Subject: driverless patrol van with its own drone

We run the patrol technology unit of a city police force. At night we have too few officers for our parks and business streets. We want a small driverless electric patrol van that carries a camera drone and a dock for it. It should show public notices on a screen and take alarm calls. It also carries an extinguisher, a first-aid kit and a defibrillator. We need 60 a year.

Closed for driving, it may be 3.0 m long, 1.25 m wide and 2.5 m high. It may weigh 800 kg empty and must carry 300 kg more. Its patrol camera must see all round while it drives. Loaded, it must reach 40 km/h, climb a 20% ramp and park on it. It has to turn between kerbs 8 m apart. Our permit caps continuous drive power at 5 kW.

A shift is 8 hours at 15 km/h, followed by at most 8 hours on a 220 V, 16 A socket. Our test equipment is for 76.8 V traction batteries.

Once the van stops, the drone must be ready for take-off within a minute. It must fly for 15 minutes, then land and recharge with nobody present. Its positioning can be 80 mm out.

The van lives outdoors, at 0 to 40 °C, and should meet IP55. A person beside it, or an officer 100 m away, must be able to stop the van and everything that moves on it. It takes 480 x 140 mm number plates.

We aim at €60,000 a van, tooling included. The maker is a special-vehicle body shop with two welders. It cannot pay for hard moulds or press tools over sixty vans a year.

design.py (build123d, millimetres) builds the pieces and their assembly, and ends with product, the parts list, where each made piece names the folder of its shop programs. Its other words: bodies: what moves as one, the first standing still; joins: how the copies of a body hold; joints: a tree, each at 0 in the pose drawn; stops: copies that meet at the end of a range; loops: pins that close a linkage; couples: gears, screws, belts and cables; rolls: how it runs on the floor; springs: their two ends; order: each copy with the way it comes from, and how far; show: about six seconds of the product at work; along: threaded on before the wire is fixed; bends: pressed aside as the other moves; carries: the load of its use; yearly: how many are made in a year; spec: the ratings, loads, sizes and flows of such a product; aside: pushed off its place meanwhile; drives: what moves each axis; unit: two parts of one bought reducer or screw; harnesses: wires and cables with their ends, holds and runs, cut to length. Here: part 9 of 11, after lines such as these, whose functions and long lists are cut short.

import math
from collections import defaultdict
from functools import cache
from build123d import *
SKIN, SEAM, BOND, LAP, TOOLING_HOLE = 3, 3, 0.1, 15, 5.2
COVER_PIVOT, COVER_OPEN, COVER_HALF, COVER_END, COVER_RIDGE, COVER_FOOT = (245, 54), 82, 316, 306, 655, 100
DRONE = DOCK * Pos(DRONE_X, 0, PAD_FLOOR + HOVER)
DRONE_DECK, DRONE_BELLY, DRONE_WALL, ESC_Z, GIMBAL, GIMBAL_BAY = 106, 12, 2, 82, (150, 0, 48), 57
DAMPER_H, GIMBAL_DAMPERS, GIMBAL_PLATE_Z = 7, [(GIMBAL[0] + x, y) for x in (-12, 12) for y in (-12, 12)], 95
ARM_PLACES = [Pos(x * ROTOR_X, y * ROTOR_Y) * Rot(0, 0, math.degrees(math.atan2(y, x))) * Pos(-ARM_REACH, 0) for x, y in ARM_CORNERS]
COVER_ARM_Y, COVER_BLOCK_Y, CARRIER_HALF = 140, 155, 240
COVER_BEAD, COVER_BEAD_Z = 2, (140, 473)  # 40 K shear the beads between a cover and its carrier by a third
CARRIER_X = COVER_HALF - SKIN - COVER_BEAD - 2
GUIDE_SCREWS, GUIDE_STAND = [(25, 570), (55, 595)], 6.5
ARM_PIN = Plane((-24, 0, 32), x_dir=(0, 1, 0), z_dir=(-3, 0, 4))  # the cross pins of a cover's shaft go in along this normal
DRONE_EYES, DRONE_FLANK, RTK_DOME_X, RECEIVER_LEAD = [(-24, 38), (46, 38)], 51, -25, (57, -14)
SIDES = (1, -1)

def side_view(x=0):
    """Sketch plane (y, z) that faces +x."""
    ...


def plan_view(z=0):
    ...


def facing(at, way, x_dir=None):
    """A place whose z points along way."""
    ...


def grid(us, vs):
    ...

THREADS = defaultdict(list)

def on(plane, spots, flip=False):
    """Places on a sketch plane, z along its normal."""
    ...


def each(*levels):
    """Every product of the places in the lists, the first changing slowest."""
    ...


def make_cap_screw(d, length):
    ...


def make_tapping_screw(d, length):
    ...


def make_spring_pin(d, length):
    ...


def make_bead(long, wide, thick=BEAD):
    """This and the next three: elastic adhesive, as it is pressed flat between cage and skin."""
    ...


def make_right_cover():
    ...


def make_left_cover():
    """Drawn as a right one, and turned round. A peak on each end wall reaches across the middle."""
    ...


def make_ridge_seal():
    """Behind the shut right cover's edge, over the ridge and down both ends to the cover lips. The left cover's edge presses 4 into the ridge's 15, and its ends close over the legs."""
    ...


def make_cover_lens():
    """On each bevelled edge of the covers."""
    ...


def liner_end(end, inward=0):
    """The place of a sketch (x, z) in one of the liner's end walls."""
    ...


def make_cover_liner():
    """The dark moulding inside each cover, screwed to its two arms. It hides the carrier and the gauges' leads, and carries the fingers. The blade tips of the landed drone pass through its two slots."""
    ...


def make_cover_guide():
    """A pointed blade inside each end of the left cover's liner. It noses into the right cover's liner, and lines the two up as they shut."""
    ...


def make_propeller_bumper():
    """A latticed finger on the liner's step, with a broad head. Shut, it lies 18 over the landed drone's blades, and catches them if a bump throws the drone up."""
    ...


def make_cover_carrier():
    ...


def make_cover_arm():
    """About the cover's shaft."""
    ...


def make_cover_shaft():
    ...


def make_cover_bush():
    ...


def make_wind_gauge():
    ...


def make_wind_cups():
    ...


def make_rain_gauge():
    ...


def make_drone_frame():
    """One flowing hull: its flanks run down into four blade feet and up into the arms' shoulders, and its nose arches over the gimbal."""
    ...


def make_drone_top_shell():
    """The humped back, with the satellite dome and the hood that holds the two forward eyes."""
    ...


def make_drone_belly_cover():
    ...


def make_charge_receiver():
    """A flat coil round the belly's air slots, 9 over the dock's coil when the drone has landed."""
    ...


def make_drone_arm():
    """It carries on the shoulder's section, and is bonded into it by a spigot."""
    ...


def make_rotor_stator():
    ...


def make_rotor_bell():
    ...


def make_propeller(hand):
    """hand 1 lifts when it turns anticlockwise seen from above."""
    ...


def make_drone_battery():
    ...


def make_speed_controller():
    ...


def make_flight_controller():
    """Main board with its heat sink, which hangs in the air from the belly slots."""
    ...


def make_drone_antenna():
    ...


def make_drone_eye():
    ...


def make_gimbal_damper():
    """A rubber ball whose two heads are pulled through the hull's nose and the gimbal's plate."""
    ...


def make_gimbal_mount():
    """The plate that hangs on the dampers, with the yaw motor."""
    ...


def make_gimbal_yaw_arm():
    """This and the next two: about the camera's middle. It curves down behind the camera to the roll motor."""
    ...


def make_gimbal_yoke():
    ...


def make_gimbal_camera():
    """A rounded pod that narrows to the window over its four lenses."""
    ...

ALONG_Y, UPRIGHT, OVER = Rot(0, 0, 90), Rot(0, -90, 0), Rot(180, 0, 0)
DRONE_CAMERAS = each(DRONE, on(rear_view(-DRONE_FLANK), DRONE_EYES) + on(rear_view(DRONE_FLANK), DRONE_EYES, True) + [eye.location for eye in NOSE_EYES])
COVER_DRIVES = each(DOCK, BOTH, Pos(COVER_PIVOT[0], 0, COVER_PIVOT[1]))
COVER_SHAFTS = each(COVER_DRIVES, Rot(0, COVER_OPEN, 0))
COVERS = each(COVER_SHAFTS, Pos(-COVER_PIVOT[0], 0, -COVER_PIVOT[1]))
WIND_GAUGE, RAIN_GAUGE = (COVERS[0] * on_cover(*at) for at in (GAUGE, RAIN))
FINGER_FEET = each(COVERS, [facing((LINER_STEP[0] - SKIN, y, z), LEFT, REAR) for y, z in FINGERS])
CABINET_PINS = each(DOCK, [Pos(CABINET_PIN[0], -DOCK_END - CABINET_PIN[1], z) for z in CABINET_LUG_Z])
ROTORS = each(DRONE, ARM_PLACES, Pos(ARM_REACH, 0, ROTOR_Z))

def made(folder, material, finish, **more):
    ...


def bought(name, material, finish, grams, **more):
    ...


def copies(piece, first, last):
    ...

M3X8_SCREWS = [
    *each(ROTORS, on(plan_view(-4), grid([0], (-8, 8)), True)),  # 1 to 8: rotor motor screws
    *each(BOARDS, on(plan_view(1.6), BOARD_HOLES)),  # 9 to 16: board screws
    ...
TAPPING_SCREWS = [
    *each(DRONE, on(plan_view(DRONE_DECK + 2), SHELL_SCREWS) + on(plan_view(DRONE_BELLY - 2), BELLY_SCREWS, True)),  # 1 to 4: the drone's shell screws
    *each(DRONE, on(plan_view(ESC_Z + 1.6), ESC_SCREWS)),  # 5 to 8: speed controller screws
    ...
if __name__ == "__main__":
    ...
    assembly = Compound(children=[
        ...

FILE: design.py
        *[at * make_cover_bush() for at in each(COVER_DRIVES, [facing((0, side * (COVER_BLOCK_Y - 8), 0), (0, side, 0)) for side in SIDES])],  # Cover bush
        *[at * make_cover_shaft() for at in COVER_SHAFTS],  # Cover shaft
        *[at * make_cover_arm() for at in each(COVER_SHAFTS, [Pos(0, side * COVER_ARM_Y, 0) for side in SIDES])],  # Cover arm
        *[at * make_spring_pin(4, 30) for at in each(COVER_SHAFTS, [facing((0, y, 0), tuple(ARM_PIN.z_dir)) for y in (-COVER_ARM_Y, 30, COVER_ARM_Y)]) + CABINET_PINS],  # Cover pin
        *[at * make_cover_carrier() for at in COVERS],  # Cover carrier
        *[at * make_bead(2 * CARRIER_HALF - 20, 16, COVER_BEAD) for at in each(COVERS, on(side_view(CARRIER_X + 2), grid([0], COVER_BEAD_Z)))],  # Cover bead
        COVERS[0] * make_right_cover(),  # Right cover-1
        COVERS[1] * make_left_cover(),  # Left cover-1
        COVERS[0] * make_ridge_seal(),  # Ridge seal-1
        *[at * make_cover_lens() for at in each(COVERS, [facing((COVER_HALF - 16 + 2 * BOND, end * (COVER_END - 16), 450), (1, end, 0), (end, -1, 0)) for end in SIDES])],  # Cover lens
        *[at * make_cover_liner() for at in COVERS],  # Cover liner
        *[COVERS[1] * liner_end(end, SKIN + GUIDE_STAND) * make_cover_guide() for end in SIDES],  # Cover guide
        *[at * make_propeller_bumper() for at in FINGER_FEET],  # Propeller bumper
        WIND_GAUGE * make_wind_gauge(),  # Wind gauge-1
        WIND_GAUGE * make_wind_cups(),  # Wind cups-1
        RAIN_GAUGE * make_rain_gauge(),  # Rain gauge-1
        # Drone
        DRONE * make_drone_frame(),  # Drone frame-1
        DRONE * make_drone_top_shell(),  # Drone top shell-1
        DRONE * make_drone_belly_cover(),  # Drone belly cover-1
        *[at * make_drone_arm() for at in each(DRONE, ARM_PLACES)],  # Drone arm
        *[at * make_tapping_screw(2.9, 9.5) for at in TAPPING_SCREWS],  # Shell screw
        DRONE * make_drone_battery(),  # Drone battery-1
        DRONE * Pos(0, 0, ESC_Z) * make_speed_controller(),  # Speed controller-1
        DRONE * make_flight_controller(),  # Flight controller-1
        DRONE * Pos(RTK_DOME_X, 0, DRONE_DECK + 51) * make_drone_antenna(),  # Drone antenna-1
        DRONE * make_charge_receiver(),  # Charge receiver-1
        *[at * make_drone_eye() for at in DRONE_CAMERAS],  # Drone eye
        *[at * make_rotor_stator() for at in ROTORS],  # Rotor stator
        *[at * make_rotor_bell() for at in ROTORS],  # Rotor bell
        *[at * make_cap_screw(3, 8) for at in M3X8_SCREWS],  # Cap screw M3x8
        *[at * make_propeller(1) for at in each(ROTORS[:2], Pos(0, 0, 25) * ALONG_Y)],  # Anticlockwise propeller
        *[at * make_propeller(-1) for at in each(ROTORS[2:], Pos(0, 0, 25) * ALONG_Y)],  # Clockwise propeller
        DRONE * make_gimbal_mount(),  # Gimbal mount-1
        *[at * make_gimbal_damper() for at in each(DRONE, on(plan_view(DRONE_DECK - DRONE_WALL - DAMPER_H / 2), GIMBAL_DAMPERS))],  # Gimbal damper
        DRONE * Pos(GIMBAL) * make_gimbal_yaw_arm(),  # Gimbal yaw arm-1
        DRONE * Pos(GIMBAL) * make_gimbal_yoke(),  # Gimbal yoke-1
        DRONE * Pos(GIMBAL) * make_gimbal_camera(),  # Gimbal camera-1
    ])

product = {
    "name": "Driverless police patrol vehicle with drone dock",
    "yearly": 60,
    "pieces": {
        # Frame
        "Frame rail": made("frame_rail", "mild steel S235", "black paint"),
        "Crossmember": made("crossmember", "mild steel S235", "black paint"),
        "Rail sleeve": made("rail_sleeve", "mild steel S235", "black paint"),
        "Battery hanger": made("battery_hanger", "mild steel S235", "black paint"),
        "Battery runner": made("battery_runner", "mild steel S235", "black paint"),
        "Subframe plate": made("subframe_plate", "mild steel S235", "black paint"),
        "Subframe web": made("subframe_web", "mild steel S235", "black paint"),
        "Subframe strut": made("subframe_strut", "mild steel S235", "black paint"),
        "Crash beam": made("crash_beam", "mild steel S235", "black paint"),
        "Pivot beam": made("pivot_beam", "mild steel S235", "black paint"),
        "Panhard bracket": made("panhard_bracket", "mild steel S235", "black paint"),
        "Outrigger": made("outrigger", "mild steel S235", "black paint"),
        "Ear": made("ear", "mild steel S235", "black paint"),
        "Spring tower": made("spring_tower", "mild steel S235", "black paint"),
        "Controller shelf": made("controller_shelf", "mild steel S235", "black paint"),
        "Motor controller": bought("traction motor controller 72 V 200 A, resolver and CAN", "aluminium", "aluminium", 4200),
        "Weld stud": bought("weld stud M6 x 12 with a flange of 14", "steel", "steel", 4, threads=THREADS["weld stud"]),
        "Hose clip": bought("rubber-lined P-clip 7, DIN 3016", "steel", "zinc steel", 6),
        "Cable clip": bought("rubber-lined P-clip 10, DIN 3016", "steel", "zinc steel", 7),
        "Phase clip": bought("rubber-lined P-clip 20, DIN 3016", "steel", "zinc steel", 11),
        "Traction clip": bought("rubber-lined P-clip 27, DIN 3016", "steel", "zinc steel", 14),
        "Lock nut M6": {"bought": "ISO7040 M6", "finish": "zinc steel"},
        # Front suspension and steering
        "Lower wishbone": made("lower_wishbone", "structural steel S355", "black paint"),
        "Upper wishbone": made("upper_wishbone", "structural steel S355", "black paint"),
        "Long sleeve": made("long_sleeve", "mild steel S235", "black paint"),
        "Short sleeve": made("short_sleeve", "mild steel S235", "black paint"),
        "Kingpin sleeve": made("kingpin_sleeve", "mild steel S235", "black paint"),
        "Upright cheek": made("upright_cheek", "structural steel S355", "black paint"),
        "Pivot bush": made("pivot_bush", "acetal (POM)", "black plastic"),
        "Kingpin bush": made("kingpin_bush", "phosphor bronze", "bronze"),
        "Grease nipple": bought("grease nipple DIN 71412 A M6", "steel", "zinc steel", 3, threads=THREADS["nipple"]),
        "Long pivot": made("long_pivot", "stainless steel 304", "stainless steel"),
        "Short pivot": made("short_pivot", "stainless steel 304", "stainless steel"),
        "Kingpin": made("kingpin", "case-hardening steel 16MnCr5", "blackened steel"),
        "Long pivot bolt": {"bought": "ISO4017 M10x190", "finish": "zinc steel"},
        "Lock nut M10": {"bought": "ISO7040 M10", "finish": "zinc steel"},
        "Short pivot bolt": {"bought": "ISO4017 M10x80", "finish": "zinc steel"},
        "Kingpin shim": bought("hardened thrust shim 16.2 x 30 x 1", "steel", "steel", 4),
        "Hub plate": made("hub_plate", "structural steel S355", "black paint"),
        "Knuckle lug": made("knuckle_lug", "structural steel S355", "black paint"),
        "Steering arm": made("steering_arm", "structural steel S355", "black paint"),
        "Front damper": bought("coil-over damper, 310 between eyes, stroke 56, with end buffers", "steel", "black paint", 900),
        "Front damper rod": bought("coil-over damper, 310 between eyes, stroke 56, with end buffers", "steel", "chrome", 350),
        "Front spring collar": bought("coil-over damper, 310 between eyes, stroke 56, with end buffers", "steel", "zinc steel", 110),
        "Front spring": made("front_spring", "spring steel", "#b3261e paint"),
        "Rear damper": bought("coil-over damper, 310 between eyes, stroke 84, with end buffers and ball eyes", "steel", "black paint", 900),
        "Rear damper rod": bought("coil-over damper, 310 between eyes, stroke 84, with end buffers and ball eyes", "steel", "chrome", 350),
        "Rear damper ball": bought("coil-over damper, 310 between eyes, stroke 84, with end buffers and ball eyes", "steel", "steel", 100),
        "Rear spring collar": bought("coil-over damper, 310 between eyes, stroke 84, with end buffers and ball eyes", "steel", "zinc steel", 110),
        "Rear spring": made("rear_spring", "spring steel", "#b3261e paint"),
        "Damper bolt": {"bought": "ISO4017 M10x65", "finish": "zinc steel"},
        "Rack housing": bought("by-wire steering rack, 24 V 400 W motor, worm gearbox 18:1, absolute angle encoder, 4 kN", "aluminium", "aluminium", 5200, threads=THREADS["rack"]),
        "Rack bar": bought("by-wire steering rack, 24 V 400 W motor, worm gearbox 18:1, absolute angle encoder, 4 kN", "steel", "steel", 1400),
        "Steering pinion": bought("by-wire steering rack, 24 V 400 W motor, worm gearbox 18:1, absolute angle encoder, 4 kN", "steel", "steel", 700),
        "Ball stud": bought("tie rod ball joint, M10 stud, M12 shank", "steel", "steel", 70, threads=THREADS["ball stud"]),
        "Ball socket": bought("tie rod ball joint, M10 stud, M12 shank", "steel", "zinc steel", 110, threads=THREADS["ball socket"]),
        "Outer ball stud": bought("tie rod ball joint, M10 stud, M12 left-hand shank", "steel", "steel", 70, threads=THREADS["ball stud"]),
        "Outer ball socket": bought("tie rod ball joint, M10 stud, M12 left-hand shank", "steel", "zinc steel", 110, threads=THREADS["ball socket"]),
        "Tie rod": made("tie_rod", "steel C45", "zinc steel"),
        "Tie rod nut": {"bought": "ISO4035 M12", "finish": "zinc steel"},
        "Outer tie rod nut": bought("thin hexagon nut M12, left-hand", "steel", "zinc steel", 9, threads=THREADS["left-hand nut"]),
        "Brake unit": bought("by-wire brake unit 24 V 250 W, tandem master cylinder", "aluminium", "aluminium", 3400, threads=THREADS["brake unit"]),
        # Rear axle
        "Axle tube": made("axle_tube", "structural steel S355", "black paint"),
        "Axle flange": made("axle_flange", "structural steel S355", "black paint"),
        "Trailing arm": made("trailing_arm", "structural steel S355", "black paint"),
        "Apex plate": made("apex_plate", "structural steel S355", "black paint"),
        "Arm end plate": made("arm_end_plate", "structural steel S355", "black paint"),
        "Panhard arm": made("panhard_arm", "structural steel S355", "black paint"),
        "Anti-roll bar": bought("anti-roll torsion bar 17 x 500, hardened and shot-peened, with 20 mm splined ends", "spring steel", "black paint", 990),
        "Anti-roll lever": bought("splined anti-roll bar lever, 200 long, for 20 mm ends", "steel", "black paint", 620),
        "Bar bush": bought("flanged polymer plain bearing 20 x 22 x 20", "acetal (POM)", "black plastic", 2),
        "Drop link": bought("anti-roll bar link, 90 between two sealed ball joints with M10 studs", "steel", "black paint", 70),
        "Drop link stud": bought("anti-roll bar link, 90 between two sealed ball joints with M10 studs", "steel", "steel", 65, threads=THREADS["drop link"]),
        "Panhard rod": made("panhard_rod", "structural steel S355", "black paint"),
        "Link eye": bought("weld-on rod end with sealed ball and spacers, bore 10, 40 wide, 20 degrees each way, 40 kN", "steel", "black paint", 190),
        "Link ball": bought("weld-on rod end with sealed ball and spacers, bore 10, 40 wide, 20 degrees each way, 40 kN", "steel", "steel", 100),
        "Transaxle case": bought("transaxle: helical reducer 10:1 with open differential and splined half shafts, 900 N m", "aluminium", "aluminium", 9000, threads=THREADS["transaxle"]),
        "Half shaft": bought("transaxle: helical reducer 10:1 with open differential and splined half shafts, 900 N m", "steel", "steel", 4500),
        "Input pinion": bought("transaxle: helical reducer 10:1 with open differential and splined half shafts, 900 N m", "steel", "steel", 1000),
        "Transaxle bolt, thread lock": {"bought": "ISO4017 M10x30", "finish": "zinc steel"},
        "Traction stator": bought("permanent-magnet traction motor 72 V 5 kW (12 kW peak), 24 N m (70 peak), 5500 rpm, resolver, spring brake 60 N m", "aluminium", "aluminium", 14000),
        "Traction rotor": bought("permanent-magnet traction motor 72 V 5 kW (12 kW peak), 24 N m (70 peak), 5500 rpm, resolver, spring brake 60 N m", "steel", "steel", 7000),
        # Wheels and brakes
        "Hub housing": bought("hub unit 4 x 100, sealed double-row ball bearing 40 x 74 x 40", "steel", "steel", 1350, threads=THREADS["hub housing"]),
        "Hub": bought("hub unit 4 x 100, sealed double-row ball bearing 40 x 74 x 40", "steel", "steel", 1450, threads=THREADS["hub"]),
        "Hub bolt, thread lock": {"bought": "ISO4017 M10x25", "finish": "zinc steel"},
        "Brake disc": bought("brake disc 230 x 10", "cast iron", "cast iron", 2900),
        "Caliper": bought("hydraulic brake caliper with pads", "aluminium", "dark grey paint", 1100, threads=THREADS["caliper"]),
        "Wheel": bought("steel wheel 13 x 4.5J, 4 x 100", "steel", "#15171c paint", 5800),
        "Tyre": bought("tubeless tyre 145/60 R13", "rubber", "#2a2624 rubber", 4900),
        "Wheel nut": bought("capped wheel nut M12 x 1.5, 60 degree cone", "steel", "chrome", 35, threads=THREADS["wheel nut"]),
        # Traction battery
        "Battery tray": made("battery_tray", "steel DC01", "dark grey paint"),
        "Battery lid": made("battery_lid", "steel DC01", "dark grey paint"),
        "Clinch nut": bought("blind (closed-end) self-clinching nut M6 for an 8.7 hole", "steel", "zinc steel", 3, threads=THREADS["blind clinch nut"]),
        "Tray washer": bought("large washer ISO 7094, 6.6 x 22 x 2", "steel", "zinc steel", 5),
        "Bolt M6x16, thread lock": {"bought": "ISO4017 M6x16", "finish": "zinc steel"},
        "Long ledge": made("long_ledge", "mild steel S235", "dark grey paint"),
        "Short ledge": made("short_ledge", "mild steel S235", "dark grey paint"),
        "Button screw M5x12, nylon patch": {"bought": "ISO7380 M5x12", "finish": "stainless steel"},
        "Battery module": bought("LiFePO4 battery module 19.2 V 230 Ah, with cell monitor and thermistors", "aluminium", "#7d93a8 plastic", 27500, threads=THREADS["module"]),
        "Busbar": made("busbar", "copper", "orange paint"),
        "Current sensor": bought("Hall current sensor 200 A both ways, with a second 30 A range, 5 V, 16 mm window", "PA6", "black plastic", 30),
        "Pole screw": bought("hexagon screw with captive conical washer, DIN 6900-5, M6", "steel", "zinc steel", 6, threads=THREADS["pole screw"]),
        "Contactor box": bought("battery disconnect unit 100 V: 100, 50, 30 and 20 A fuses, two contactors, precharge", "PA6", "black plastic", 1900),
        "Battery manager": bought("battery protection and management unit, 24 cells, CAN", "PA6", "black plastic", 450),
        "Pack socket": bought("battery panel socket 100 V 175 A, with auxiliary contacts, gasket and brass inserts", "PA6", "orange plastic", 260, threads=THREADS["pack socket"]),
        "Tray rib": made("tray_rib", "mild steel S235", "dark grey paint"),
        "Lid gasket": bought("EPDM sponge tape 15 x 3, joined into a frame", "foam", "black rubber", 15),
        "Pack vent": bought("pressure relief vent M22 x 1.5, with seal", "PA6", "black plastic", 10, threads=THREADS["pack vent"]),
        # Cage
        "Body mount": bought("body mount 40 x 35, with steel sleeve", "rubber", "black rubber", 90),
        "Body bolt": {"bought": "ISO4017 M10x180", "finish": "zinc steel"},
        "Heavy washer": bought("heavy washer DIN 7349, 10.5 x 25 x 4", "steel", "zinc steel", 13),
        "Sill": made("sill", "aluminium 6063-T6", "aluminium"),
        "Joist": made("joist", "aluminium 6063-T6", "aluminium"),
        "Floor": made("floor", "aluminium 5052-H32", "aluminium"),
        "Joist sleeve": made("joist_sleeve", "aluminium 6063-T6", "aluminium"),
        "Post": made("post", "aluminium 6063-T6", "aluminium"),
        "Right cant rail": made("right_cant_rail", "aluminium 6063-T6", "#1e1f22 paint"),
        "Left cant rail": made("left_cant_rail", "aluminium 6063-T6", "#1e1f22 paint"),
        "Roof bow": made("roof_bow", "aluminium 6063-T6", "aluminium"),
        "Roof prop": made("roof_prop", "aluminium 6063-T6", "aluminium"),
        "Nose beam": made("nose_beam", "aluminium 6063-T6", "aluminium"),
        "Brow beam": made("brow_beam", "aluminium 6063-T6", "aluminium"),
        "Upright": made("upright", "aluminium 6063-T6", "aluminium"),
        "Header former": made("header_former", "aluminium 6061-T6", "aluminium"),
        "Nose stay": made("nose_stay", "aluminium 6063-T6", "aluminium"),
        "Tail stay": made("tail_stay", "aluminium 6063-T6", "aluminium"),
        "Rear bumper pad": made("rear_bumper_pad", "aluminium 6063-T6", "aluminium"),
        "Skirt hanger": made("skirt_hanger", "aluminium 6063-T6", "aluminium"),
        "Screen stringer": made("screen_stringer", "aluminium 6063-T6", "aluminium"),
        "Bulkhead": made("bulkhead", "aluminium 5052-H32", "aluminium"),
        "Wheel house": made("wheel_house", "aluminium 5052-H32", "black paint"),
        "Wheel house beam": made("wheel_house_beam", "aluminium 6063-T6", "aluminium"),
        "Lift bearer": made("lift_bearer", "aluminium 6061-T6", "aluminium"),
        "Lift foot": made("lift_foot", "aluminium 6061-T6", "aluminium"),
        "Grommet": bought("rubber grommet for a 50 hole", "rubber", "black rubber", 12),
        "Small grommet": bought("rubber grommet for a 20 hole", "rubber", "black rubber", 3),
        "Tie mount": bought("self-adhesive cable tie mount 20 x 20", "PA6", "black plastic", 1.5),
        "Rescue rack": made("rescue_rack", "aluminium 5052-H32", "aluminium"),
        "Extinguisher": bought("dry powder fire extinguisher 4 kg", "steel", "#c81e1e paint", 6200),
        "First aid case": bought("first-aid kit", "ABS", "#1f8a4c plastic", 2500),
        "Defibrillator": bought("defibrillator in its case", "ABS", "#f2b705 plastic", 2600),
        # Skin
        "Rear panel": made("rear_panel", "ABS", "#f2f2f0 paint"),
        "Lamp band": made("lamp_band", "ASA", "#1e1f22 plastic"),
        "Rear eaves band": made("rear_eaves_band", "ASA", "#1e1f22 plastic"),
        "Tail former": made("tail_former", "aluminium 5052-H32", "aluminium"),
        "Screen panel": made("screen_panel", "ABS", "#f2f2f0 paint"),
        "Right quarter panel": made("right_quarter_panel", "ABS", "#f2f2f0 paint"),
        "Left quarter panel": made("left_quarter_panel", "ABS", "#f2f2f0 paint"),
        "Header panel": made("header_panel", "ABS", "#f2f2f0 paint"),
        "Fascia": made("fascia", "PC", "#0c0d10 plastic"),
        "Right sill panel": made("right_sill_panel", "ABS", "#f2f2f0 paint"),
        "Left sill panel": made("left_sill_panel", "ABS", "#f2f2f0 paint"),
        "Skirt": made("skirt", "ABS", "#f2f2f0 paint"),
        "Skirt bracket": made("skirt_bracket", "aluminium 6063-T6", "aluminium"),
        "Front bumper": made("front_bumper", "ABS", "#f2f2f0 paint"),
        "Bumper lip": made("bumper_lip", "ASA", "#1e1f22 plastic"),
        "Tow cap": made("tow_cap", "ASA", "#1e1f22 plastic"),
        "Rear bumper": made("rear_bumper", "ABS", "#f2f2f0 paint"),

        "Charge pocket": made("charge_pocket", "PA12", "#1e1f22 plastic"),
        "Charge flap": made("charge_flap", "PA12", "#f2f2f0 paint"),
        "Flap hinge": made("flap_hinge", "PA12", "#1e1f22 plastic"),
        "Flap bolt": bought("stainless hexagon bolt M4 x 165", "stainless steel 304", "stainless steel", 17, threads=THREADS["flap bolt"]),
        "Lock nut M4": {"bought": "ISO10511 M4", "finish": "zinc steel"},
        "Flap washer": bought("rubber friction washer 10 x 4.2 x 2", "rubber", "black rubber", 0.2),
        "Charge inlet": bought("charging inlet 250 V 16 A, with pilot and proximity contacts", "PA6", "black plastic", 140, threads=THREADS["inlet"]),
        "Inlet nut": bought("panel nut M50 x 1.5", "PA6", "black plastic", 10, threads=THREADS["inlet nut"]),
        "Roof cap": made("roof_cap", "ABS", "#f2f2f0 paint"),
        "Brow": made("brow", "ABS", "#f2f2f0 paint"),
        "Sensor band": made("sensor_band", "ASA", "#1e1f22 plastic"),
        "Band former": made("band_former", "aluminium 6061-T6", "aluminium"),
        "Sensor fairing": made("sensor_fairing", "ABS", "#f2f2f0 paint"),
        "Fairing panel": made("fairing_panel", "PA12", "#2f3238 plastic"),
        "Fairing doubler": made("fairing_doubler", "aluminium 5052-H32", "aluminium"),
        "Fairing seal": bought("EPDM sponge tape 4 x 3, white", "foam", "#f2f2f0 rubber", 6),
        "Sensor seat": made("sensor_seat", "aluminium 5052-H32", "aluminium"),
        "Stand leg": made("stand_leg", "aluminium 6063-T6", "aluminium"),
        "Stand base": made("stand_base", "aluminium 6061-T6", "aluminium"),
        "Stand bearer": made("stand_bearer", "aluminium 6061-T6", "aluminium"),
        "Camera bar": made("camera_bar", "aluminium 6061-T6", "aluminium"),
        "Lidar lug": made("lidar_lug", "aluminium 6061-T6", "aluminium"),
        "Roof antenna": bought("adhesive wideband antenna 80 for satellite positioning or 5G, with SMA lead", "ASA", "black plastic", 130),
        "Roof doubler": made("roof_doubler", "aluminium 5052-H32", "aluminium"),
        "Rear panel rib": made("rear_panel_rib", "aluminium 6063-T6", "aluminium"),
        "Bumper former": made("bumper_former", "aluminium 6061-T6", "aluminium"),
        "Bumper bow": made("bumper_bow", "aluminium 5052-H32", "aluminium"),
        "Post bead": bought("elastic polyurethane adhesive, bead 16 x 5 x 910", "rubber", "black rubber", 85),
        "Sill bead": bought("elastic polyurethane adhesive, bead 16 x 5 x 1850", "rubber", "black rubber", 175),
        "Short bead": bought("elastic polyurethane adhesive, bead 20 x 5 x 110", "rubber", "black rubber", 13),
        "Eaves bead": bought("elastic polyurethane adhesive, bead 12 x 5 x 2020", "rubber", "black rubber", 140),
        "Long bead": bought("elastic polyurethane adhesive, bead 16 x 5 x 750", "rubber", "black rubber", 70),
        "Bow bead": bought("elastic polyurethane adhesive, bead 15 x 10 x 1130", "rubber", "black rubber", 170),
        "Cover bead": bought("elastic polyurethane adhesive, bead 16 x 2 x 460", "rubber", "black rubber", 17),
        "Eaves seal": bought("elastic polyurethane sealant, bead 7 x 2 x 1860", "rubber", "black rubber", 30),
        "Roof seam": bought("elastic polyurethane sealant, bead 10 x 3 x 1080", "rubber", "#f2f2f0 rubber", 40),
        "Seam strap": made("seam_strap", "ABS", "#f2f2f0 plastic"),
        # Lamps, sensors and trim
        "Panel plug": bought("flush blanking plug for a 50 hole", "PA6", "#f2f2f0 plastic", 7),
        "Tail lamp": bought("LED tail lamp cluster 24 V 6 W", "PC", "#a3121f plastic", 150, threads=THREADS["tail lamp"]),
        "Reversing lens": bought("LED tail lamp cluster 24 V 6 W", "PC", "#d6d6d9 plastic", 20),
        "Indicator lens": bought("LED tail lamp cluster 24 V 6 W", "PC", "#e8590c plastic", 20),
        "Brake lamp": bought("LED high stop lamp 24 V 3 W", "acrylic", "#b5121f plastic", 110),
        "Reflector": bought("red reflector strip 280 x 30", "acrylic", "#7d1020 plastic", 90),
        "Plate lamp": bought("LED number plate lamp 24 V 0.5 W, 80 x 14", "PC", "#2a2c30 plastic", 12),
        "Number plate": made("number_plate", "aluminium 5052-H32", "#a9dcbb paint"),
        "Surround camera": bought("surround camera 22 mm, 2 W, power and video on one pair", "PA6", "black plastic", 25),
        "Right lamp bezel": made("right_lamp_bezel", "PA12", "#1e1f22 plastic"),
        "Left lamp bezel": made("left_lamp_bezel", "PA12", "#1e1f22 plastic"),
        "Headlamp": bought("LED headlamp 24 V 30 W, 136 round", "PC", "#9a9da3 plastic", 650),
        "Front sign": made("front_sign", "ASA", "#26272a plastic"),
        "Screen": bought("outdoor LED screen 50 inch, 24 V 180 W", "aluminium", "#17181b plastic", 22000, threads=THREADS["screen"]),
        "Screen screw": {"bought": "ISO4762 M6x55", "finish": "zinc steel"},
        "Call box": bought("alarm intercom with camera, PoE, and a latching alarm button with two positive-opening contacts", "aluminium", "#d5d5d0 paint", 650),
        "Port flange": bought("round service inlet 150 with sprung lid and M12 socket, 5 poles, IP65", "PA6", "#232427 plastic", 120),
        "Port lid": bought("round service inlet 150 with sprung lid and M12 socket, 5 poles, IP65", "PA6", "#2c2e32 plastic", 45),
        "Rub strip": made("rub_strip", "ASA", "#1e1f22 plastic"),
        "Rub strip end": made("rub_strip_end", "ASA", "#1e1f22 plastic"),
        "Side marker": bought("LED side marker 24 V 1 W", "PC", "#f08c00 plastic", 20),
        "Flasher": bought("LED warning flasher 24 V 6 W", "PC", "#8d8f94 plastic", 90),
        "Blind spot lidar": bought("blind spot lidar 24 V 7 W", "aluminium", "#8b908c paint", 270, threads=THREADS["blind spot lidar"]),
        "Lidar": bought("32-line lidar 24 V 12 W", "aluminium", "black plastic", 870, threads=THREADS["lidar"]),
        "Lidar shade": made("lidar_shade", "PA12", "#f2f2f0 paint"),
        "Camera mast": made("camera_mast", "aluminium 6061-T6", "#f2f2f0 paint"),
        "Camera base": bought("pan-tilt camera 24 V 35 W, geared motors with encoders, slip ring", "aluminium", "#7e8085 paint", 2100, threads=THREADS["camera"]),
        "Camera fork": bought("pan-tilt camera 24 V 35 W, geared motors with encoders, slip ring", "aluminium", "#bcbdc1 paint", 1200),
        "Camera head": bought("pan-tilt camera 24 V 35 W, geared motors with encoders, slip ring", "aluminium", "#bcbdc1 paint", 1100),
        "Camera window": bought("pan-tilt camera 24 V 35 W, geared motors with encoders, slip ring", "glass", "black plastic", 20),
        "Light bar": bought("police light bar with siren, 24 V 100 W", "aluminium", "#f2f2f0 paint", 4800, threads=THREADS["light bar"]),
        "Red beacon lens": bought("police light bar with siren, 24 V 100 W", "PC", "#d3141e plastic", 500),
        "Blue beacon lens": bought("police light bar with siren, 24 V 100 W", "PC", "#1536c8 plastic", 500),
        "Light bar leg": made("light_bar_leg", "aluminium 5052-H32", "#f2f2f0 paint"),
        # Side door
        "Door skin": made("door_skin", "ABS", "#f2f2f0 paint"),
        "Door bead": bought("elastic polyurethane adhesive, bead 16 x 5 x 6800", "rubber", "black rubber", 640),
        "Door rib": made("door_rib", "aluminium 6063-T6", "aluminium"),
        "Door stile": made("door_stile", "aluminium 6063-T6", "aluminium"),
        "Door rail": made("door_rail", "aluminium 6063-T6", "aluminium"),
        "Striker": made("striker", "aluminium 5052-H32", "aluminium"),
        "Door handle": bought("recessed paddle handle with lock and sprung plunger, 12 stroke", "PA6", "#f2f2f0 plastic", 300, threads=THREADS["handle"]),
        "Handle paddle": bought("recessed paddle handle with lock and sprung plunger, 12 stroke", "PA6", "black plastic", 40),
        "Release rod": bought("stainless threaded rod M6 x 102", "stainless steel 304", "stainless steel", 18, threads=THREADS["release rod"]),
        "Door seal": bought("EPDM sponge door seal, joined into a frame", "foam", "black rubber", 120),
        "Hinge leaf": bought("door hinge 100, aluminium, weld-on strap, stainless pin", "aluminium", "aluminium", 45),
        "Hinge strap": bought("door hinge 100, aluminium, weld-on strap, stainless pin", "aluminium", "aluminium", 25),
        "Drip rail": made("drip_rail", "PVC", "#26282c plastic"),
        "Gas spring tube": bought("gas spring 400 N, 8/20, stroke 200, 530 extended, with friction brake and eyes", "steel", "black paint", 200),
        "Gas spring rod": bought("gas spring 400 N, 8/20, stroke 200, 530 extended, with friction brake and eyes", "steel", "chrome", 130),
        "Crush sleeve": made("crush_sleeve", "aluminium 6063-T6", "aluminium"),
        "Stay bolt": {"bought": "ISO4017 M8x70", "finish": "zinc steel"},
        "Lock nut M8": {"bought": "ISO7040 M8", "finish": "zinc steel"},
        "Latch body": bought("motor bolt lock 24 V 12 W, geared to pull 250 N at 15 mm/s, sprung shut, with position sensor", "steel", "zinc steel", 260),
        "Latch bolt": bought("motor bolt lock 24 V 12 W, geared to pull 250 N at 15 mm/s, sprung shut, with position sensor", "steel", "steel", 40),
        # Electrics in the hold
        "Driving computer": bought("driving computer 24 V 120 W, with inertial unit and satellite receiver", "aluminium", "dark grey paint", 4200),
        "Router": bought("5G router and Ethernet switch 24 V 15 W", "aluminium", "black paint", 600),
        "Screen player": bought("media player and audio amplifier 24 V 60 W", "aluminium", "black paint", 550),
        "Vehicle controller": bought("vehicle control unit 24 V, two-channel stop input, lamp drivers, CAN", "aluminium", "aluminium", 800),
        "Fuse box": bought("fuse and relay box 24 V, blade fuses 5 to 30 A", "PA6", "black plastic", 700),
        "Converter": bought("DC converter 76.8 V to 24 V 1500 W, with fused pass-through", "aluminium", "aluminium", 2600),
        "Mains inverter": bought("inverter 76.8 V to 220 V 1500 W, with residual current trip", "aluminium", "aluminium", 3800),
        "Charger": bought("onboard charger 220 V to 87 V 3300 W, CAN, pilot and plug detection", "aluminium", "aluminium", 4600),
        "Auxiliary battery": bought("AGM auxiliary battery module 24 V 18 Ah, with 50 A fuse", "ABS", "black plastic", 11000),
        "Safety relay": bought("safety relay 24 V, four two-channel stop inputs, a feedback input, six force-guided contacts 6 A", "PA6", "#f2b705 plastic", 420),
        "Stop receiver": bought("radio emergency stop receiver 24 V 2 W with its hand transmitter, 300 m, two safety contacts, PL d", "PA6", "#f2b705 plastic", 280),
        "Lift contactor": bought("twin safety contactor, two 24 V coils, poles in series for 24 V DC 30 A, mirror contacts, IP67", "PA6", "black plastic", 480),
        "Door switch": bought("inductive safety switch 24 V, range 8 on all metals, two safety inputs and two outputs of 0.25 A, IP67", "PA6", "#c0281e plastic", 110),
        "Stop panel": made("stop_panel", "aluminium 5052-H32", "aluminium"),
        "Fluid reservoir": bought("remote brake fluid reservoir 0.12 l, translucent, with bracket and vented cap", "PP", "#e9e6d8 plastic", 170),
        "Fan nut": {"bought": "CLINCH M4"},
        "Master switch": bought("battery master switch 48 V 100 A, two poles, with key", "PA6", "#b3261e plastic", 220),
        "Hold fan": bought("axial fan 120 x 38, 24 V 9 W, 230 m3/h, with finger guard", "PBT", "black plastic", 280),
        "Fan screw": {"bought": "ISO4762 M4x50", "finish": "zinc steel"},
        "Motion board": made("motion_board", "FR4", "green"),
        "Standoff": bought("hexagon standoff M3 x 8, male and female", "brass", "nickel", 2, threads=THREADS["standoff"]),
        "Stop base": bought("emergency stop button 22 mm, 40 mm head, 2 NC, with guard", "PA6", "#f2b705 plastic", 60, threads=THREADS["stop base"]),
        "Panel nut M22": bought("panel nut M22 x 1.5", "PA6", "black plastic", 3, threads=THREADS["panel nut"]),
        "Stop button": bought("emergency stop button 22 mm, 40 mm head, 2 NC, with guard", "PA6", "#e03131 plastic", 20),
        "Clinch stud M5": {"bought": "STUD M5x16"},
        "Earth stud nut": {"bought": "ISO4035 M5", "finish": "zinc steel"},
        "Lock nut M5": {"bought": "ISO7040 M5", "finish": "zinc steel"},
        "Rivet nut": bought("closed-end knurled steel rivet nut M5, thin head with under-head seal, IP67", "steel", "zinc steel", 2.4, threads=THREADS["rivet nut"]),
        # Roof hatch
        "Curb end": made("curb_end", "aluminium 5052-H32", "#f2f2f0 paint"),
        "Curb side": made("curb_side", "aluminium 5052-H32", "#f2f2f0 paint"),
        "Curb strip": made("curb_strip", "aluminium 6061-T6", "aluminium"),
        "Curb seal": bought("EPDM edge seal, joined into a frame", "rubber EPDM", "black rubber", 220),
        "Curb fillet": bought("elastic polyurethane sealant, bead 6 x 6 x 3800", "rubber", "#f2f2f0 rubber", 150),
        "Carriage seat": made("carriage_seat", "structural steel S355", "zinc steel"),
        "Carriage leg": made("carriage_leg", "structural steel S355", "zinc steel"),
        "Roof leaf": made("roof_leaf", "aluminium 5052-H32", "#f2f2f0 paint"),
        "Leaf rib": made("leaf_rib", "aluminium 6063-T6", "aluminium"),
        "Leaf seal": bought("EPDM sponge lip and apron profiles, joined into a frame", "foam", "black rubber", 260),
        "Leaf rail": bought("profile rail and carriage 15, standard, 440 long, 11.4 kN", "bearing steel", "ground steel", 620),
        "Leaf carriage": bought("profile rail and carriage 15, standard, 440 long, 11.4 kN", "bearing steel", "ground steel", 180, threads=THREADS["carriage"]),
        "Cap screw M4x16": {"bought": "ISO4762 M4x16", "finish": "zinc steel"},
        "Rubber stop": bought("rubber buffer 10 x 6, M4 stud", "rubber", "black rubber", 5, threads=THREADS["stop"]),
        "Stop plate": made("stop_plate", "mild steel S235", "zinc steel"),
        "Button screw M4x12, thread lock": {"bought": "ISO7380 M4x12", "finish": "stainless steel"},
        "Switch plate": made("switch_plate", "aluminium 5052-H32", "aluminium"),
        "Leaf flag": made("leaf_flag", "aluminium 6063-T6", "aluminium"),
        "Leaf rack": made("leaf_rack", "steel C45", "zinc steel"),
        "Cap screw M5x20": {"bought": "ISO4762 M5x20", "finish": "zinc steel"},
        "Leaf motor plate": made("leaf_motor_plate", "aluminium 5052-H32", "aluminium"),
        "Leaf motor": bought("worm gear motor 24 V 30 rpm, 1.8 N m, 58 x 40, shaft 8 mm, with Hall encoder", "zinc alloy", "zinc alloy", 400, threads=THREADS["leaf motor"]),
        "Leaf motor shaft": bought("worm gear motor 24 V 30 rpm, 1.8 N m, 58 x 40, shaft 8 mm, with Hall encoder", "steel", "steel", 20),
        "Button screw M4x8, thread lock": {"bought": "ISO7380 M4x8", "finish": "stainless steel"},
        "Leaf pinion": made("leaf_pinion", "steel C45", "zinc steel"),
        # Lift
        "Lift column": made("lift_column", "aluminium 6061-T6", "aluminium"),
        "Cap screw M8x20, thread lock": {"bought": "ISO4762 M8x20", "finish": "zinc steel"},
        "Lift rail": bought("profile rail and two carriages 15, standard, 1044 long, 11.4 kN", "bearing steel", "ground steel", 1480),
        "Lift carriage": bought("profile rail and two carriages 15, standard, 1044 long, 11.4 kN", "bearing steel", "ground steel", 180, threads=THREADS["carriage"]),
        "Stop block": made("stop_block", "aluminium 6061-T6", "aluminium"),
        "Proximity switch": bought("inductive proximity switch M12 x 1, 24 V, range 4 on all metals", "brass", "nickel", 30, threads=THREADS["switch"]),
        "Lift yoke": made("lift_yoke", "mild steel S235", "black paint"),
        "Lift platform": made("lift_platform", "aluminium 5052-H32", "black paint"),
        "Button screw M6x20, thread lock": {"bought": "ISO7380 M6x20", "finish": "stainless steel"},
        "Screw head block": made("screw_head_block", "aluminium 6061-T6", "aluminium"),
        "Bearing outer": {"bought": "BEARING 6000"},
        "Bearing inner": {"bought": "BEARING 6000"},
        "Lead screw": bought("trapezoidal lead screw Tr16 x 4 with machined ends and bronze flange nut", "steel", "steel", 1250, threads=THREADS["lead screw"]),
        "Lead nut": bought("trapezoidal lead screw Tr16 x 4 with machined ends and bronze flange nut", "bronze", "bronze", 240, threads=THREADS["lead nut"]),
        "Left-hand lead nut": bought("trapezoidal lead screw Tr16 x 4 LH (left-hand) with machined ends and bronze flange nut", "bronze", "bronze", 240, threads=THREADS["lead nut"]),
        "Left-hand lead screw": bought("trapezoidal lead screw Tr16 x 4 LH (left-hand) with machined ends and bronze flange nut", "steel", "steel", 1250, threads=THREADS["lead screw"]),
        "Bevel box": bought("bevel gearbox 1:1, 10 mm shafts, 6 N m", "aluminium", "aluminium", 480),
        "Bevel shaft": bought("bevel gearbox 1:1, 10 mm shafts, 6 N m", "steel", "steel", 80),
        "Lift motor": bought("worm gear motor 24 V 150 W, 8:1, 375 rpm, 3 N m, two shaft ends, with driver, Hall encoder and spring-set brake 0.5 N m", "aluminium", "dark grey paint", 3000),
        "Lift motor shaft": bought("worm gear motor 24 V 150 W, 8:1, 375 rpm, 3 N m, two shaft ends, with driver, Hall encoder and spring-set brake 0.5 N m", "steel", "steel", 330),
        "Line shaft": made("line_shaft", "stainless steel 304", "stainless steel"),
        "Coupling": bought("elastic jaw coupling 25 x 40, bores 10 with pin holes, 5 N m", "aluminium", "aluminium", 42),
        "Drive pin": bought("spring pin 3 x 20", "spring steel", "blackened steel", 0.7),
        # Dock
        "Isolator": bought("rubber isolator 40 x 30, M8 both ends", "rubber", "black rubber", 85, threads=THREADS["isolator"]),
        "Bolt M8x16, thread lock": {"bought": "ISO4017 M8x16", "finish": "zinc steel"},
        "Dock foot": made("dock_foot", "mild steel S235", "black paint"),
        "Dock tub": made("dock_tub", "aluminium 5052-H32", "#d9d6d2 paint"),
        "Dock service panel": made("dock_service_panel", "aluminium 5052-H32", "#d9d6d2 paint"),
        "Dock front panel": made("dock_front_panel", "aluminium 5052-H32", "#d9d6d2 paint"),
        "Dock grille": made("dock_grille", "aluminium 5052-H32", "#55585e paint"),
        "Window frame": made("window_frame", "PA12", "#1e1f22 plastic"),
        "Dock window": made("dock_window", "acrylic", "clear"),
        "Cabinet seal": bought("self-adhesive EPDM sponge tape 4.5 x 4.2", "foam", "black rubber", 3),
        "Button screw M5x16": {"bought": "ISO7380 M5x16", "finish": "stainless steel"},
        "Breaker box": bought("switch box 220 V: circuit breaker, surge protector and battery switch", "PC", "#3a3b3f plastic", 1100, threads=THREADS["breaker box"]),
        "Surge protector": bought("switch box 220 V: circuit breaker, surge protector and battery switch", "PC", "#b3261e plastic", 120),
        "Socket pocket": made("socket_pocket", "PA12", "#d9d6d2 paint"),
        "Mains socket": bought("sealed M23 panel inlet, 3 poles, 250 V 16 A, keyed, for a 20 hole", "PA6", "black plastic", 30, threads=THREADS["mains socket"]),
        "Network socket": bought("sealed RJ45 panel jack with an M18 mouth, for a 20 hole", "PA6", "black plastic", 25, threads=THREADS["network socket"]),
        "Dock socket": bought("sealed M12 panel socket, 8 poles, A-coded, for a 20 hole", "PA6", "black plastic", 25, threads=THREADS["socket"]),
        "Socket cap": bought("sealing cap for an M12 socket", "PA6", "black plastic", 6, threads=THREADS["socket cap"]),
        "Power plug": bought("sealed M23 mains plug, 3 poles, 250 V 16 A, keyed and screw-locked", "PA6", "black plastic", 45, threads=THREADS["plug 30"]),
        "Data plug": bought("sealed RJ45 plug, screw-locked", "PA6", "#e03131 plastic", 20, threads=THREADS["plug 20"]),
        "Dock keypad": bought("membrane keypad with status lamps", "PC", "#c9c6c2 plastic", 20),
        "RTK bracket": made("rtk_bracket", "PA12", "#d9d6d2 paint"),
        "RTK antenna": bought("RTK satellite and video link antenna 152, two leads", "ASA", "#e4e2de plastic", 380, threads=THREADS["RTK antenna"]),
        "Landing pad": made("landing_pad", "ASA", "#5d6672 plastic"),
        "Charging coil": bought("inductive drone charger 24 V 240 W", "PA6", "black plastic", 420),
        "Pad drain": made("pad_drain", "aluminium 6063-T6", "aluminium"),
        "Dock cooler": bought("compressor air cooler 24 V 300 W, with a fan on its cold side and one on its hot side", "aluminium", "dark grey paint", 7500),
        "Cooler shroud": made("cooler_shroud", "PA12", "#1e1f22 plastic"),
        "Air duct": made("air_duct", "PA12", "#1e1f22 plastic"),
        "Dock fuse block": bought("fuse block 24 V, blade fuses 15, 15, 5 and 3 A", "PA6", "black plastic", 140),
        "Dock supply": bought("enclosed power supply 220 V to 24 V 750 W, with backup charger", "aluminium", "aluminium", 1100),
        "Dock battery": bought("AGM backup battery module 12 V 5 Ah, with 7.5 A fuse", "ABS", "black plastic", 2300),
        "Dock computer": bought("dock computer 24 V 20 W, with video link and RTK receiver", "aluminium", "black paint", 300),
        "Cover motor": bought("worm gear motor 24 V 30 W, 2.5 rpm, 40 N m stall, hollow shaft 15, with Hall encoder and two cam limit switches", "aluminium", "dark grey paint", 1400, threads=THREADS["cover motor"]),
        "Cover motor output": bought("worm gear motor 24 V 30 W, 2.5 rpm, 40 N m stall, hollow shaft 15, with Hall encoder and two cam limit switches", "steel", "steel", 250),
        "Cover bearing block": made("cover_bearing_block", "aluminium 6061-T6", "aluminium"),
        "Cover bush": made("cover_bush", "acetal (POM)", "black plastic"),
        "Cover shaft": made("cover_shaft", "stainless steel 304", "stainless steel"),
        "Cover arm": made("cover_arm", "aluminium 6061-T6", "#2b2f36 paint"),
        "Cover pin": bought("spring pin 4 x 30", "spring steel", "blackened steel", 2),
        "Cover carrier": made("cover_carrier", "aluminium 5052-H32", "#2b2f36 paint"),
        "Right cover": made("right_cover", "ASA", "#d9d6d2 paint", inside="#2b2f36 plastic"),
        "Left cover": made("left_cover", "ASA", "#d9d6d2 paint", inside="#2b2f36 plastic"),
        "Ridge seal": bought("EPDM sponge strip 15 x 10, joined to two legs of 20 x 10", "foam", "black rubber", 28),
        "Cover lens": made("cover_lens", "acrylic", "#77797d plastic"),
        "Propeller bumper": made("propeller_bumper", "PA12", "#1e1f22 plastic"),
        "Cover liner": made("cover_liner", "ASA", "#3d4550 plastic"),
        "Cover guide": made("cover_guide", "PA12", "#d6d6d8 plastic"),
        "Pad seal": bought("EPDM sponge strip 22 x 8", "foam", "black rubber", 20),
        "Side seal": bought("EPDM sponge profile 24 x 16", "foam", "black rubber", 28),
        "Cover lip": bought("EPDM sponge lip profiles 32 deep, mitred and joined into a U of 1400", "foam", "black rubber", 140),
        "Wind gauge": bought("cup anemometer 24 V", "ASA", "#e4e2de plastic", 160, threads=THREADS["wind gauge"]),
        "Wind cups": bought("cup anemometer 24 V", "ASA", "#e4e2de plastic", 25),
        "Rain gauge": bought("piezo rain gauge 24 V", "ASA", "#e4e2de plastic", 180, threads=THREADS["rain gauge"]),
        # Drone
        "Drone frame": made("drone_frame", "PA12", "#b4b7be plastic"),
        "Drone top shell": made("drone_top_shell", "PA12", "#b4b7be plastic"),
        "Drone belly cover": made("drone_belly_cover", "PA12", "#5d6068 plastic"),
        "Drone arm": made("drone_arm", "PA12", "#b4b7be plastic"),
        "Shell screw": {"bought": "TAPPING 2.9x9.5"},
        "Drone battery": bought("drone battery 14.8 V 6.8 Ah, with protection, thermistor and latch", "PC", "#5d6068 plastic", 640),
        "Speed controller": bought("four-in-one brushless speed controller 17 V 35 A", "FR4", "black plastic", 16),
        "Flight controller": bought("flight controller and video link 15 W, with heat sink and downward sensors", "aluminium", "dark grey paint", 95),
        "Drone antenna": bought("helical RTK antenna 28", "PC", "black plastic", 18),
        "Charge receiver": bought("inductive charging receiver 17 V 12 A, with charge regulator", "PC", "#5d6068 plastic", 45),
        "Drone eye": bought("fisheye obstacle camera 10 mm", "PC", "black plastic", 2),
        "Rotor stator": bought("brushless outrunner motor 2316, 880 KV, 14.8 V 250 W, shaft 5", "aluminium", "dark grey paint", 45, threads=THREADS["rotor stator"]),
        "Rotor bell": bought("brushless outrunner motor 2316, 880 KV, 14.8 V 250 W, shaft 5", "aluminium", "black paint", 30, threads=THREADS["rotor bell"]),
        "Cap screw M3x8": {"bought": "ISO4762 M3x8", "finish": "zinc steel"},
        "Anticlockwise propeller": bought("propeller 10 x 4.5, CCW", "PA6-GF30", "#6b6e75 plastic", 11),
        "Clockwise propeller": bought("propeller 10 x 4.5, CW", "PA6-GF30", "#6b6e75 plastic", 11),
        "Gimbal mount": bought("three-axis gimbal camera, brushless motors with encoders, 12 W", "aluminium", "#4a4d55 paint", 25),
        "Gimbal damper": bought("gimbal damping ball 9 x 7, silicone", "silicone", "black rubber", 0.5),
        "Gimbal yaw arm": bought("three-axis gimbal camera, brushless motors with encoders, 12 W", "aluminium", "#4a4d55 paint", 30),
        "Gimbal yoke": bought("three-axis gimbal camera, brushless motors with encoders, 12 W", "aluminium", "#4a4d55 paint", 35),
        "Gimbal camera": bought("three-axis gimbal camera, brushless motors with encoders, 12 W", "aluminium", "#4a4d55 paint", 130),
    },
    "bodies": {
        "chassis": ["Frame rail-1"],
        "right lower wishbone": [
            *copies("Ear", 9, 10), "Lower wishbone-1", "Long sleeve-1", "Short sleeve-1", *copies("Pivot bush", 1, 2), *copies("Pivot bush", 9, 10), "Damper bolt-5", "Lock nut M10-15",
        ],
        "left lower wishbone": [
            *copies("Ear", 11, 12), "Lower wishbone-2", "Long sleeve-3", "Short sleeve-3", *copies("Pivot bush", 5, 6), *copies("Pivot bush", 13, 14), "Damper bolt-6", "Lock nut M10-16",
        ],
        "rear axle": [
            *copies("Ear", 7, 8), *copies("Ear", 13, 16), *copies("Rear damper ball", 3, 4), *copies("Hub plate", 3, 4), *copies("Damper bolt", 7, 8), *copies("Lock nut M10", 17, 18),
            *copies("Axle tube", 1, 2), *copies("Axle flange", 1, 2), *copies("Trailing arm", 1, 2), "Transaxle case-1", *copies("Transaxle bolt, thread lock", 1, 8),
            "Traction stator-1", *copies("Cap screw M8x20, thread lock", 20, 23), *copies("Hub housing", 3, 4), *copies("Hub bolt, thread lock", 9, 16), *copies("Caliper", 3, 4), *copies("Hub bolt, thread lock", 21, 24),
            "Apex plate-1", *copies("Arm end plate", 1, 2), *copies("Transaxle bolt, thread lock", 9, 12), *copies("Heavy washer", 11, 14), "Panhard arm-1", "Link eye-1", "Link ball-2", "Damper bolt-10", "Lock nut M10-24",
        ],
        "right upper wishbone": ["Upper wishbone-1", "Long sleeve-2", "Short sleeve-2", *copies("Pivot bush", 3, 4), *copies("Pivot bush", 11, 12), "Ear-17", "Drop link stud-1", "Lock nut M10-36"],
        "right bar lever": ["Anti-roll bar-1", "Anti-roll lever-1", "Drop link stud-3", "Lock nut M10-38"],
        "right drop link": ["Drop link-1"],
        "left upper wishbone": ["Upper wishbone-2", "Long sleeve-4", "Short sleeve-4", *copies("Pivot bush", 7, 8), *copies("Pivot bush", 15, 16), "Ear-18", "Drop link stud-2", "Lock nut M10-37"],
        "left bar lever": ["Anti-roll lever-2", "Drop link stud-4", "Lock nut M10-39"],
        "left drop link": ["Drop link-2"],
        "panhard rod": ["Panhard rod-1", *copies("Link eye", 2, 3)],
        "right upright": [
            "Kingpin sleeve-1", *copies("Upright cheek", 1, 2), *copies("Kingpin bush", 1, 2), "Grease nipple-1", *copies("Short pivot", 1, 2), *copies("Short pivot bolt", 1, 2),
            *copies("Lock nut M10", 5, 6),
        ],
        "left upright": [
            "Kingpin sleeve-2", *copies("Upright cheek", 3, 4), *copies("Kingpin bush", 3, 4), "Grease nipple-2", *copies("Short pivot", 3, 4), *copies("Short pivot bolt", 3, 4),
            *copies("Lock nut M10", 7, 8),
        ],
        "right knuckle": [
            "Kingpin-1", *copies("Kingpin shim", 1, 2), "Heavy washer-9", "Lock nut M10-9", "Hub plate-1", "Knuckle lug-1", "Steering arm-1", "Outer ball stud-1", "Lock nut M10-20", "Hub housing-1", *copies("Hub bolt, thread lock", 1, 4),
            "Caliper-1", *copies("Hub bolt, thread lock", 17, 18),
        ],
        "left knuckle": [
            "Kingpin-2", *copies("Kingpin shim", 3, 4), "Heavy washer-10", "Lock nut M10-10", "Hub plate-2", "Knuckle lug-2", "Steering arm-2", "Outer ball stud-2", "Lock nut M10-22", "Hub housing-2", *copies("Hub bolt, thread lock", 5, 8),
            "Caliper-2", *copies("Hub bolt, thread lock", 19, 20),
        ],
        "right front damper": ["Front damper-1"],
        "left front damper": ["Front damper-2"],
        "right front damper rod": ["Front damper rod-1", "Front spring collar-1"],
        "left front damper rod": ["Front damper rod-2", "Front spring collar-2"],
        "right rear damper": ["Rear damper-1"],
        "left rear damper": ["Rear damper-2"],
        "right rear damper rod": ["Rear damper rod-1", "Rear spring collar-1"],
        "left rear damper rod": ["Rear damper rod-2", "Rear spring collar-2"],
        "rack": ["Rack bar-1", "Ball stud-1", "Ball stud-2", "Lock nut M10-19", "Lock nut M10-21"],
        "steering pinion": ["Steering pinion-1"],
        "right tie rod": ["Ball socket-1", "Outer ball socket-1", "Tie rod-1", "Tie rod nut-1", "Outer tie rod nut-1"],
        "left tie rod": ["Ball socket-2", "Outer ball socket-2", "Tie rod-2", "Tie rod nut-2", "Outer tie rod nut-2"],
        "rear right wheel": ["Half shaft-1", "Hub-3", "Brake disc-3", "Wheel-3", "Tyre-3", *copies("Wheel nut", 9, 12)],
        "rear left wheel": ["Half shaft-2", "Hub-4", "Brake disc-4", "Wheel-4", "Tyre-4", *copies("Wheel nut", 13, 16)],
        "traction rotor": ["Input pinion-1", "Traction rotor-1"],
        "front right wheel": ["Hub-1", "Brake disc-1", "Wheel-1", "Tyre-1", *copies("Wheel nut", 1, 4)],
        "front left wheel": ["Hub-2", "Brake disc-2", "Wheel-2", "Tyre-2", *copies("Wheel nut", 5, 8)],
        "lift": [
            "Small grommet-2", *copies("Tie mount", 64, 67), "Motion board-2", *copies("Standoff", 5, 8), *copies("Cap screw M3x8", 13, 16), "Stop base-1",
            "Panel nut M22-1", "Stop button-1", "Clinch stud M5-3", "Clinch stud M5-4", *copies("Earth stud nut", 3, 4), *copies("Lock nut M5", 3, 4), *copies("Rivet nut", 51, 76),
            *copies("Lift carriage", 1, 8), *copies("Button screw M4x8, thread lock", 25, 56), *copies("Lift yoke", 1, 2), "Lift platform-1", *copies("Button screw M6x20, thread lock", 1, 8), *copies("Lock nut M6", 38, 45),
            "Lead nut-1", "Left-hand lead nut-1", *copies("Button screw M5x16", 19, 26), *copies("Isolator", 1, 4), *copies("Bolt M8x16, thread lock", 1, 4), *copies("Lock nut M8", 10, 13),
            *copies("Dock foot", 1, 2), *copies("Bolt M8x16, thread lock", 5, 8), *copies("Lock nut M8", 6, 9), "Dock tub-1", "Dock service panel-1", "Dock front panel-1",
            *copies("Button screw M5x12, nylon patch", 25, 36), *copies("Dock grille", 1, 2), "Cabinet seal-1", *copies("Cover pin", 7, 8), *copies("Button screw M5x16", 3, 4), "Breaker box-1", "Surge protector-1",
            "Socket pocket-1", "Mains socket-1", "Network socket-1", "Socket cap-1", *copies("Dock socket", 1, 2), "Power plug-1", "Data plug-1", "Dock keypad-1", "RTK bracket-1", *copies("Button screw M5x16", 5, 6), "RTK antenna-1", "Landing pad-1",
            "Charging coil-1", "Dock cooler-1", "Dock supply-1", "Dock battery-1", "Dock computer-1", *copies("Button screw M5x12, nylon patch", 107, 116), *copies("Cover motor", 1, 2),
            "Pad drain-1", *copies("Pad seal", 1, 2), *copies("Side seal", 1, 2), *copies("Button screw M4x8, thread lock", 13, 24), "Cooler shroud-1", "Air duct-1", "Dock fuse block-1", *copies("Rivet nut", 81, 82), "Cap screw M8x20, thread lock-9", "Lock nut M8-5",
            *copies("Cover bearing block", 1, 4), *copies("Cover bush", 1, 4), *copies("Button screw M5x12, nylon patch", 37, 52),
            *copies("Button screw M5x12, nylon patch", 127, 134), *copies("Cap screw M3x8", 17, 20), *copies("Clinch stud M5", 5, 8), *copies("Lock nut M5", 9, 12), *copies("Panel nut M22", 3, 6),
        ],
        "right cover": [
            *copies("Cover bead", 1, 2), "Cover lip-1",
            *copies("Tie mount", 68, 69), "Cover motor output-1", "Cover shaft-1", *copies("Cover arm", 1, 2), *copies("Cover pin", 1, 3), "Cover carrier-1", "Right cover-1",
            "Ridge seal-1", "Wind gauge-1", "Rain gauge-1", *copies("Cover lens", 1, 2), *copies("Propeller bumper", 1, 2),
            "Cover liner-1", *copies("Shell screw", 9, 12), *copies("Cap screw M3x8", 21, 30),
        ],
        "charge flap": ["Charge flap-1", "Flap hinge-1"],
        "port lid": ["Port lid-1"],
        "door": [
            "Rub strip-1", "Door skin-1", "Door bead-1", *copies("Door rib", 1, 2), *copies("Door stile", 1, 2), *copies("Door rail", 1, 2), "Striker-1", "Door handle-1", "Handle paddle-1",
            "Release rod-1", "Lock nut M6-46", *copies("Hinge strap", 1, 4), *copies("Crush sleeve", 3, 4), *copies("Stay bolt", 3, 4), *copies("Lock nut M8", 3, 4),
        ],
        "camera fork": ["Camera fork-1"],
        "camera head": ["Camera head-1", "Camera window-1"],
        "rear stay": ["Gas spring tube-1"],
        "front stay": ["Gas spring tube-2"],
        "rear stay rod": ["Gas spring rod-1"],
        "front stay rod": ["Gas spring rod-2"],
        "latch bolt": ["Latch bolt-1"],
        "right leaf": [
            "Roof leaf-1", *copies("Leaf rib", 1, 2), "Leaf seal-1", *copies("Leaf rail", 1, 2), *copies("Cap screw M4x16", 1, 16), *copies("Rubber stop", 1, 4), "Leaf rack-1",
            *copies("Cap screw M5x20", 1, 3), *copies("Stop plate", 1, 4), *copies("Button screw M4x12, thread lock", 1, 8), *copies("Leaf flag", 1, 2),
        ],
        "left leaf": [
            "Roof leaf-2", *copies("Leaf rib", 3, 4), "Leaf seal-2", *copies("Leaf rail", 3, 4), *copies("Cap screw M4x16", 17, 32), *copies("Rubber stop", 5, 8), "Leaf rack-2",
            *copies("Cap screw M5x20", 4, 6), *copies("Stop plate", 5, 8), *copies("Button screw M4x12, thread lock", 9, 16), *copies("Leaf flag", 3, 4),
        ],
        "right leaf pinion": ["Leaf motor shaft-1", "Leaf pinion-1", "Drive pin-13"],
        "left leaf pinion": ["Leaf motor shaft-2", "Leaf pinion-2", "Drive pin-14"],
        "right lead screw": ["Bearing inner-1", "Lead screw-1", "Lock nut M10-34", "Bevel shaft-1", "Coupling-5", *copies("Drive pin", 9, 10)],
        "left lead screw": ["Bearing inner-2", "Left-hand lead screw-1", "Lock nut M10-35", "Bevel shaft-2", "Coupling-6", *copies("Drive pin", 11, 12)],
        "line shaft": [*copies("Bevel shaft", 3, 4), "Lift motor shaft-1", *copies("Line shaft", 1, 2), *copies("Coupling", 1, 4), *copies("Drive pin", 1, 8)],
        "left cover": [
            *copies("Cover bead", 3, 4), "Cover lip-2", "Cover motor output-2", "Cover shaft-2", *copies("Cover arm", 3, 4), *copies("Cover pin", 4, 6), "Cover carrier-2", "Left cover-1", *copies("Cover lens", 3, 4),
            *copies("Propeller bumper", 3, 4), "Cover liner-2", *copies("Cover guide", 1, 2), *copies("Shell screw", 13, 20), *copies("Cap screw M3x8", 31, 34),
        ],
        "cabinet door": ["Window frame-1", "Dock window-1"],
        "lower cabinet screw": ["Button screw M5x16-1"],
        "upper cabinet screw": ["Button screw M5x16-2"],
        "wind cups": ["Wind cups-1"],
        "drone": [
            "Drone frame-1", "Drone top shell-1", "Drone belly cover-1", *copies("Drone arm", 1, 4), *copies("Shell screw", 1, 4), "Drone battery-1", "Speed controller-1",
            *copies("Shell screw", 5, 8), "Flight controller-1", "Drone antenna-1", "Charge receiver-1", *copies("Drone eye", 1, 6), *copies("Rotor stator", 1, 4),
            *copies("Cap screw M3x8", 1, 8), "Gimbal mount-1", *copies("Gimbal damper", 1, 4),
        ],
        "rotor 1": ["Rotor bell-1", "Anticlockwise propeller-1", "Lock nut M5-5"],
        "rotor 2": ["Rotor bell-2", "Anticlockwise propeller-2", "Lock nut M5-6"],
        "rotor 3": ["Rotor bell-3", "Clockwise propeller-1", "Lock nut M5-7"],
        "rotor 4": ["Rotor bell-4", "Clockwise propeller-2", "Lock nut M5-8"],
        "gimbal yaw arm": ["Gimbal yaw arm-1"],
        "gimbal yoke": ["Gimbal yoke-1"],
        "gimbal camera": ["Gimbal camera-1"],
    },
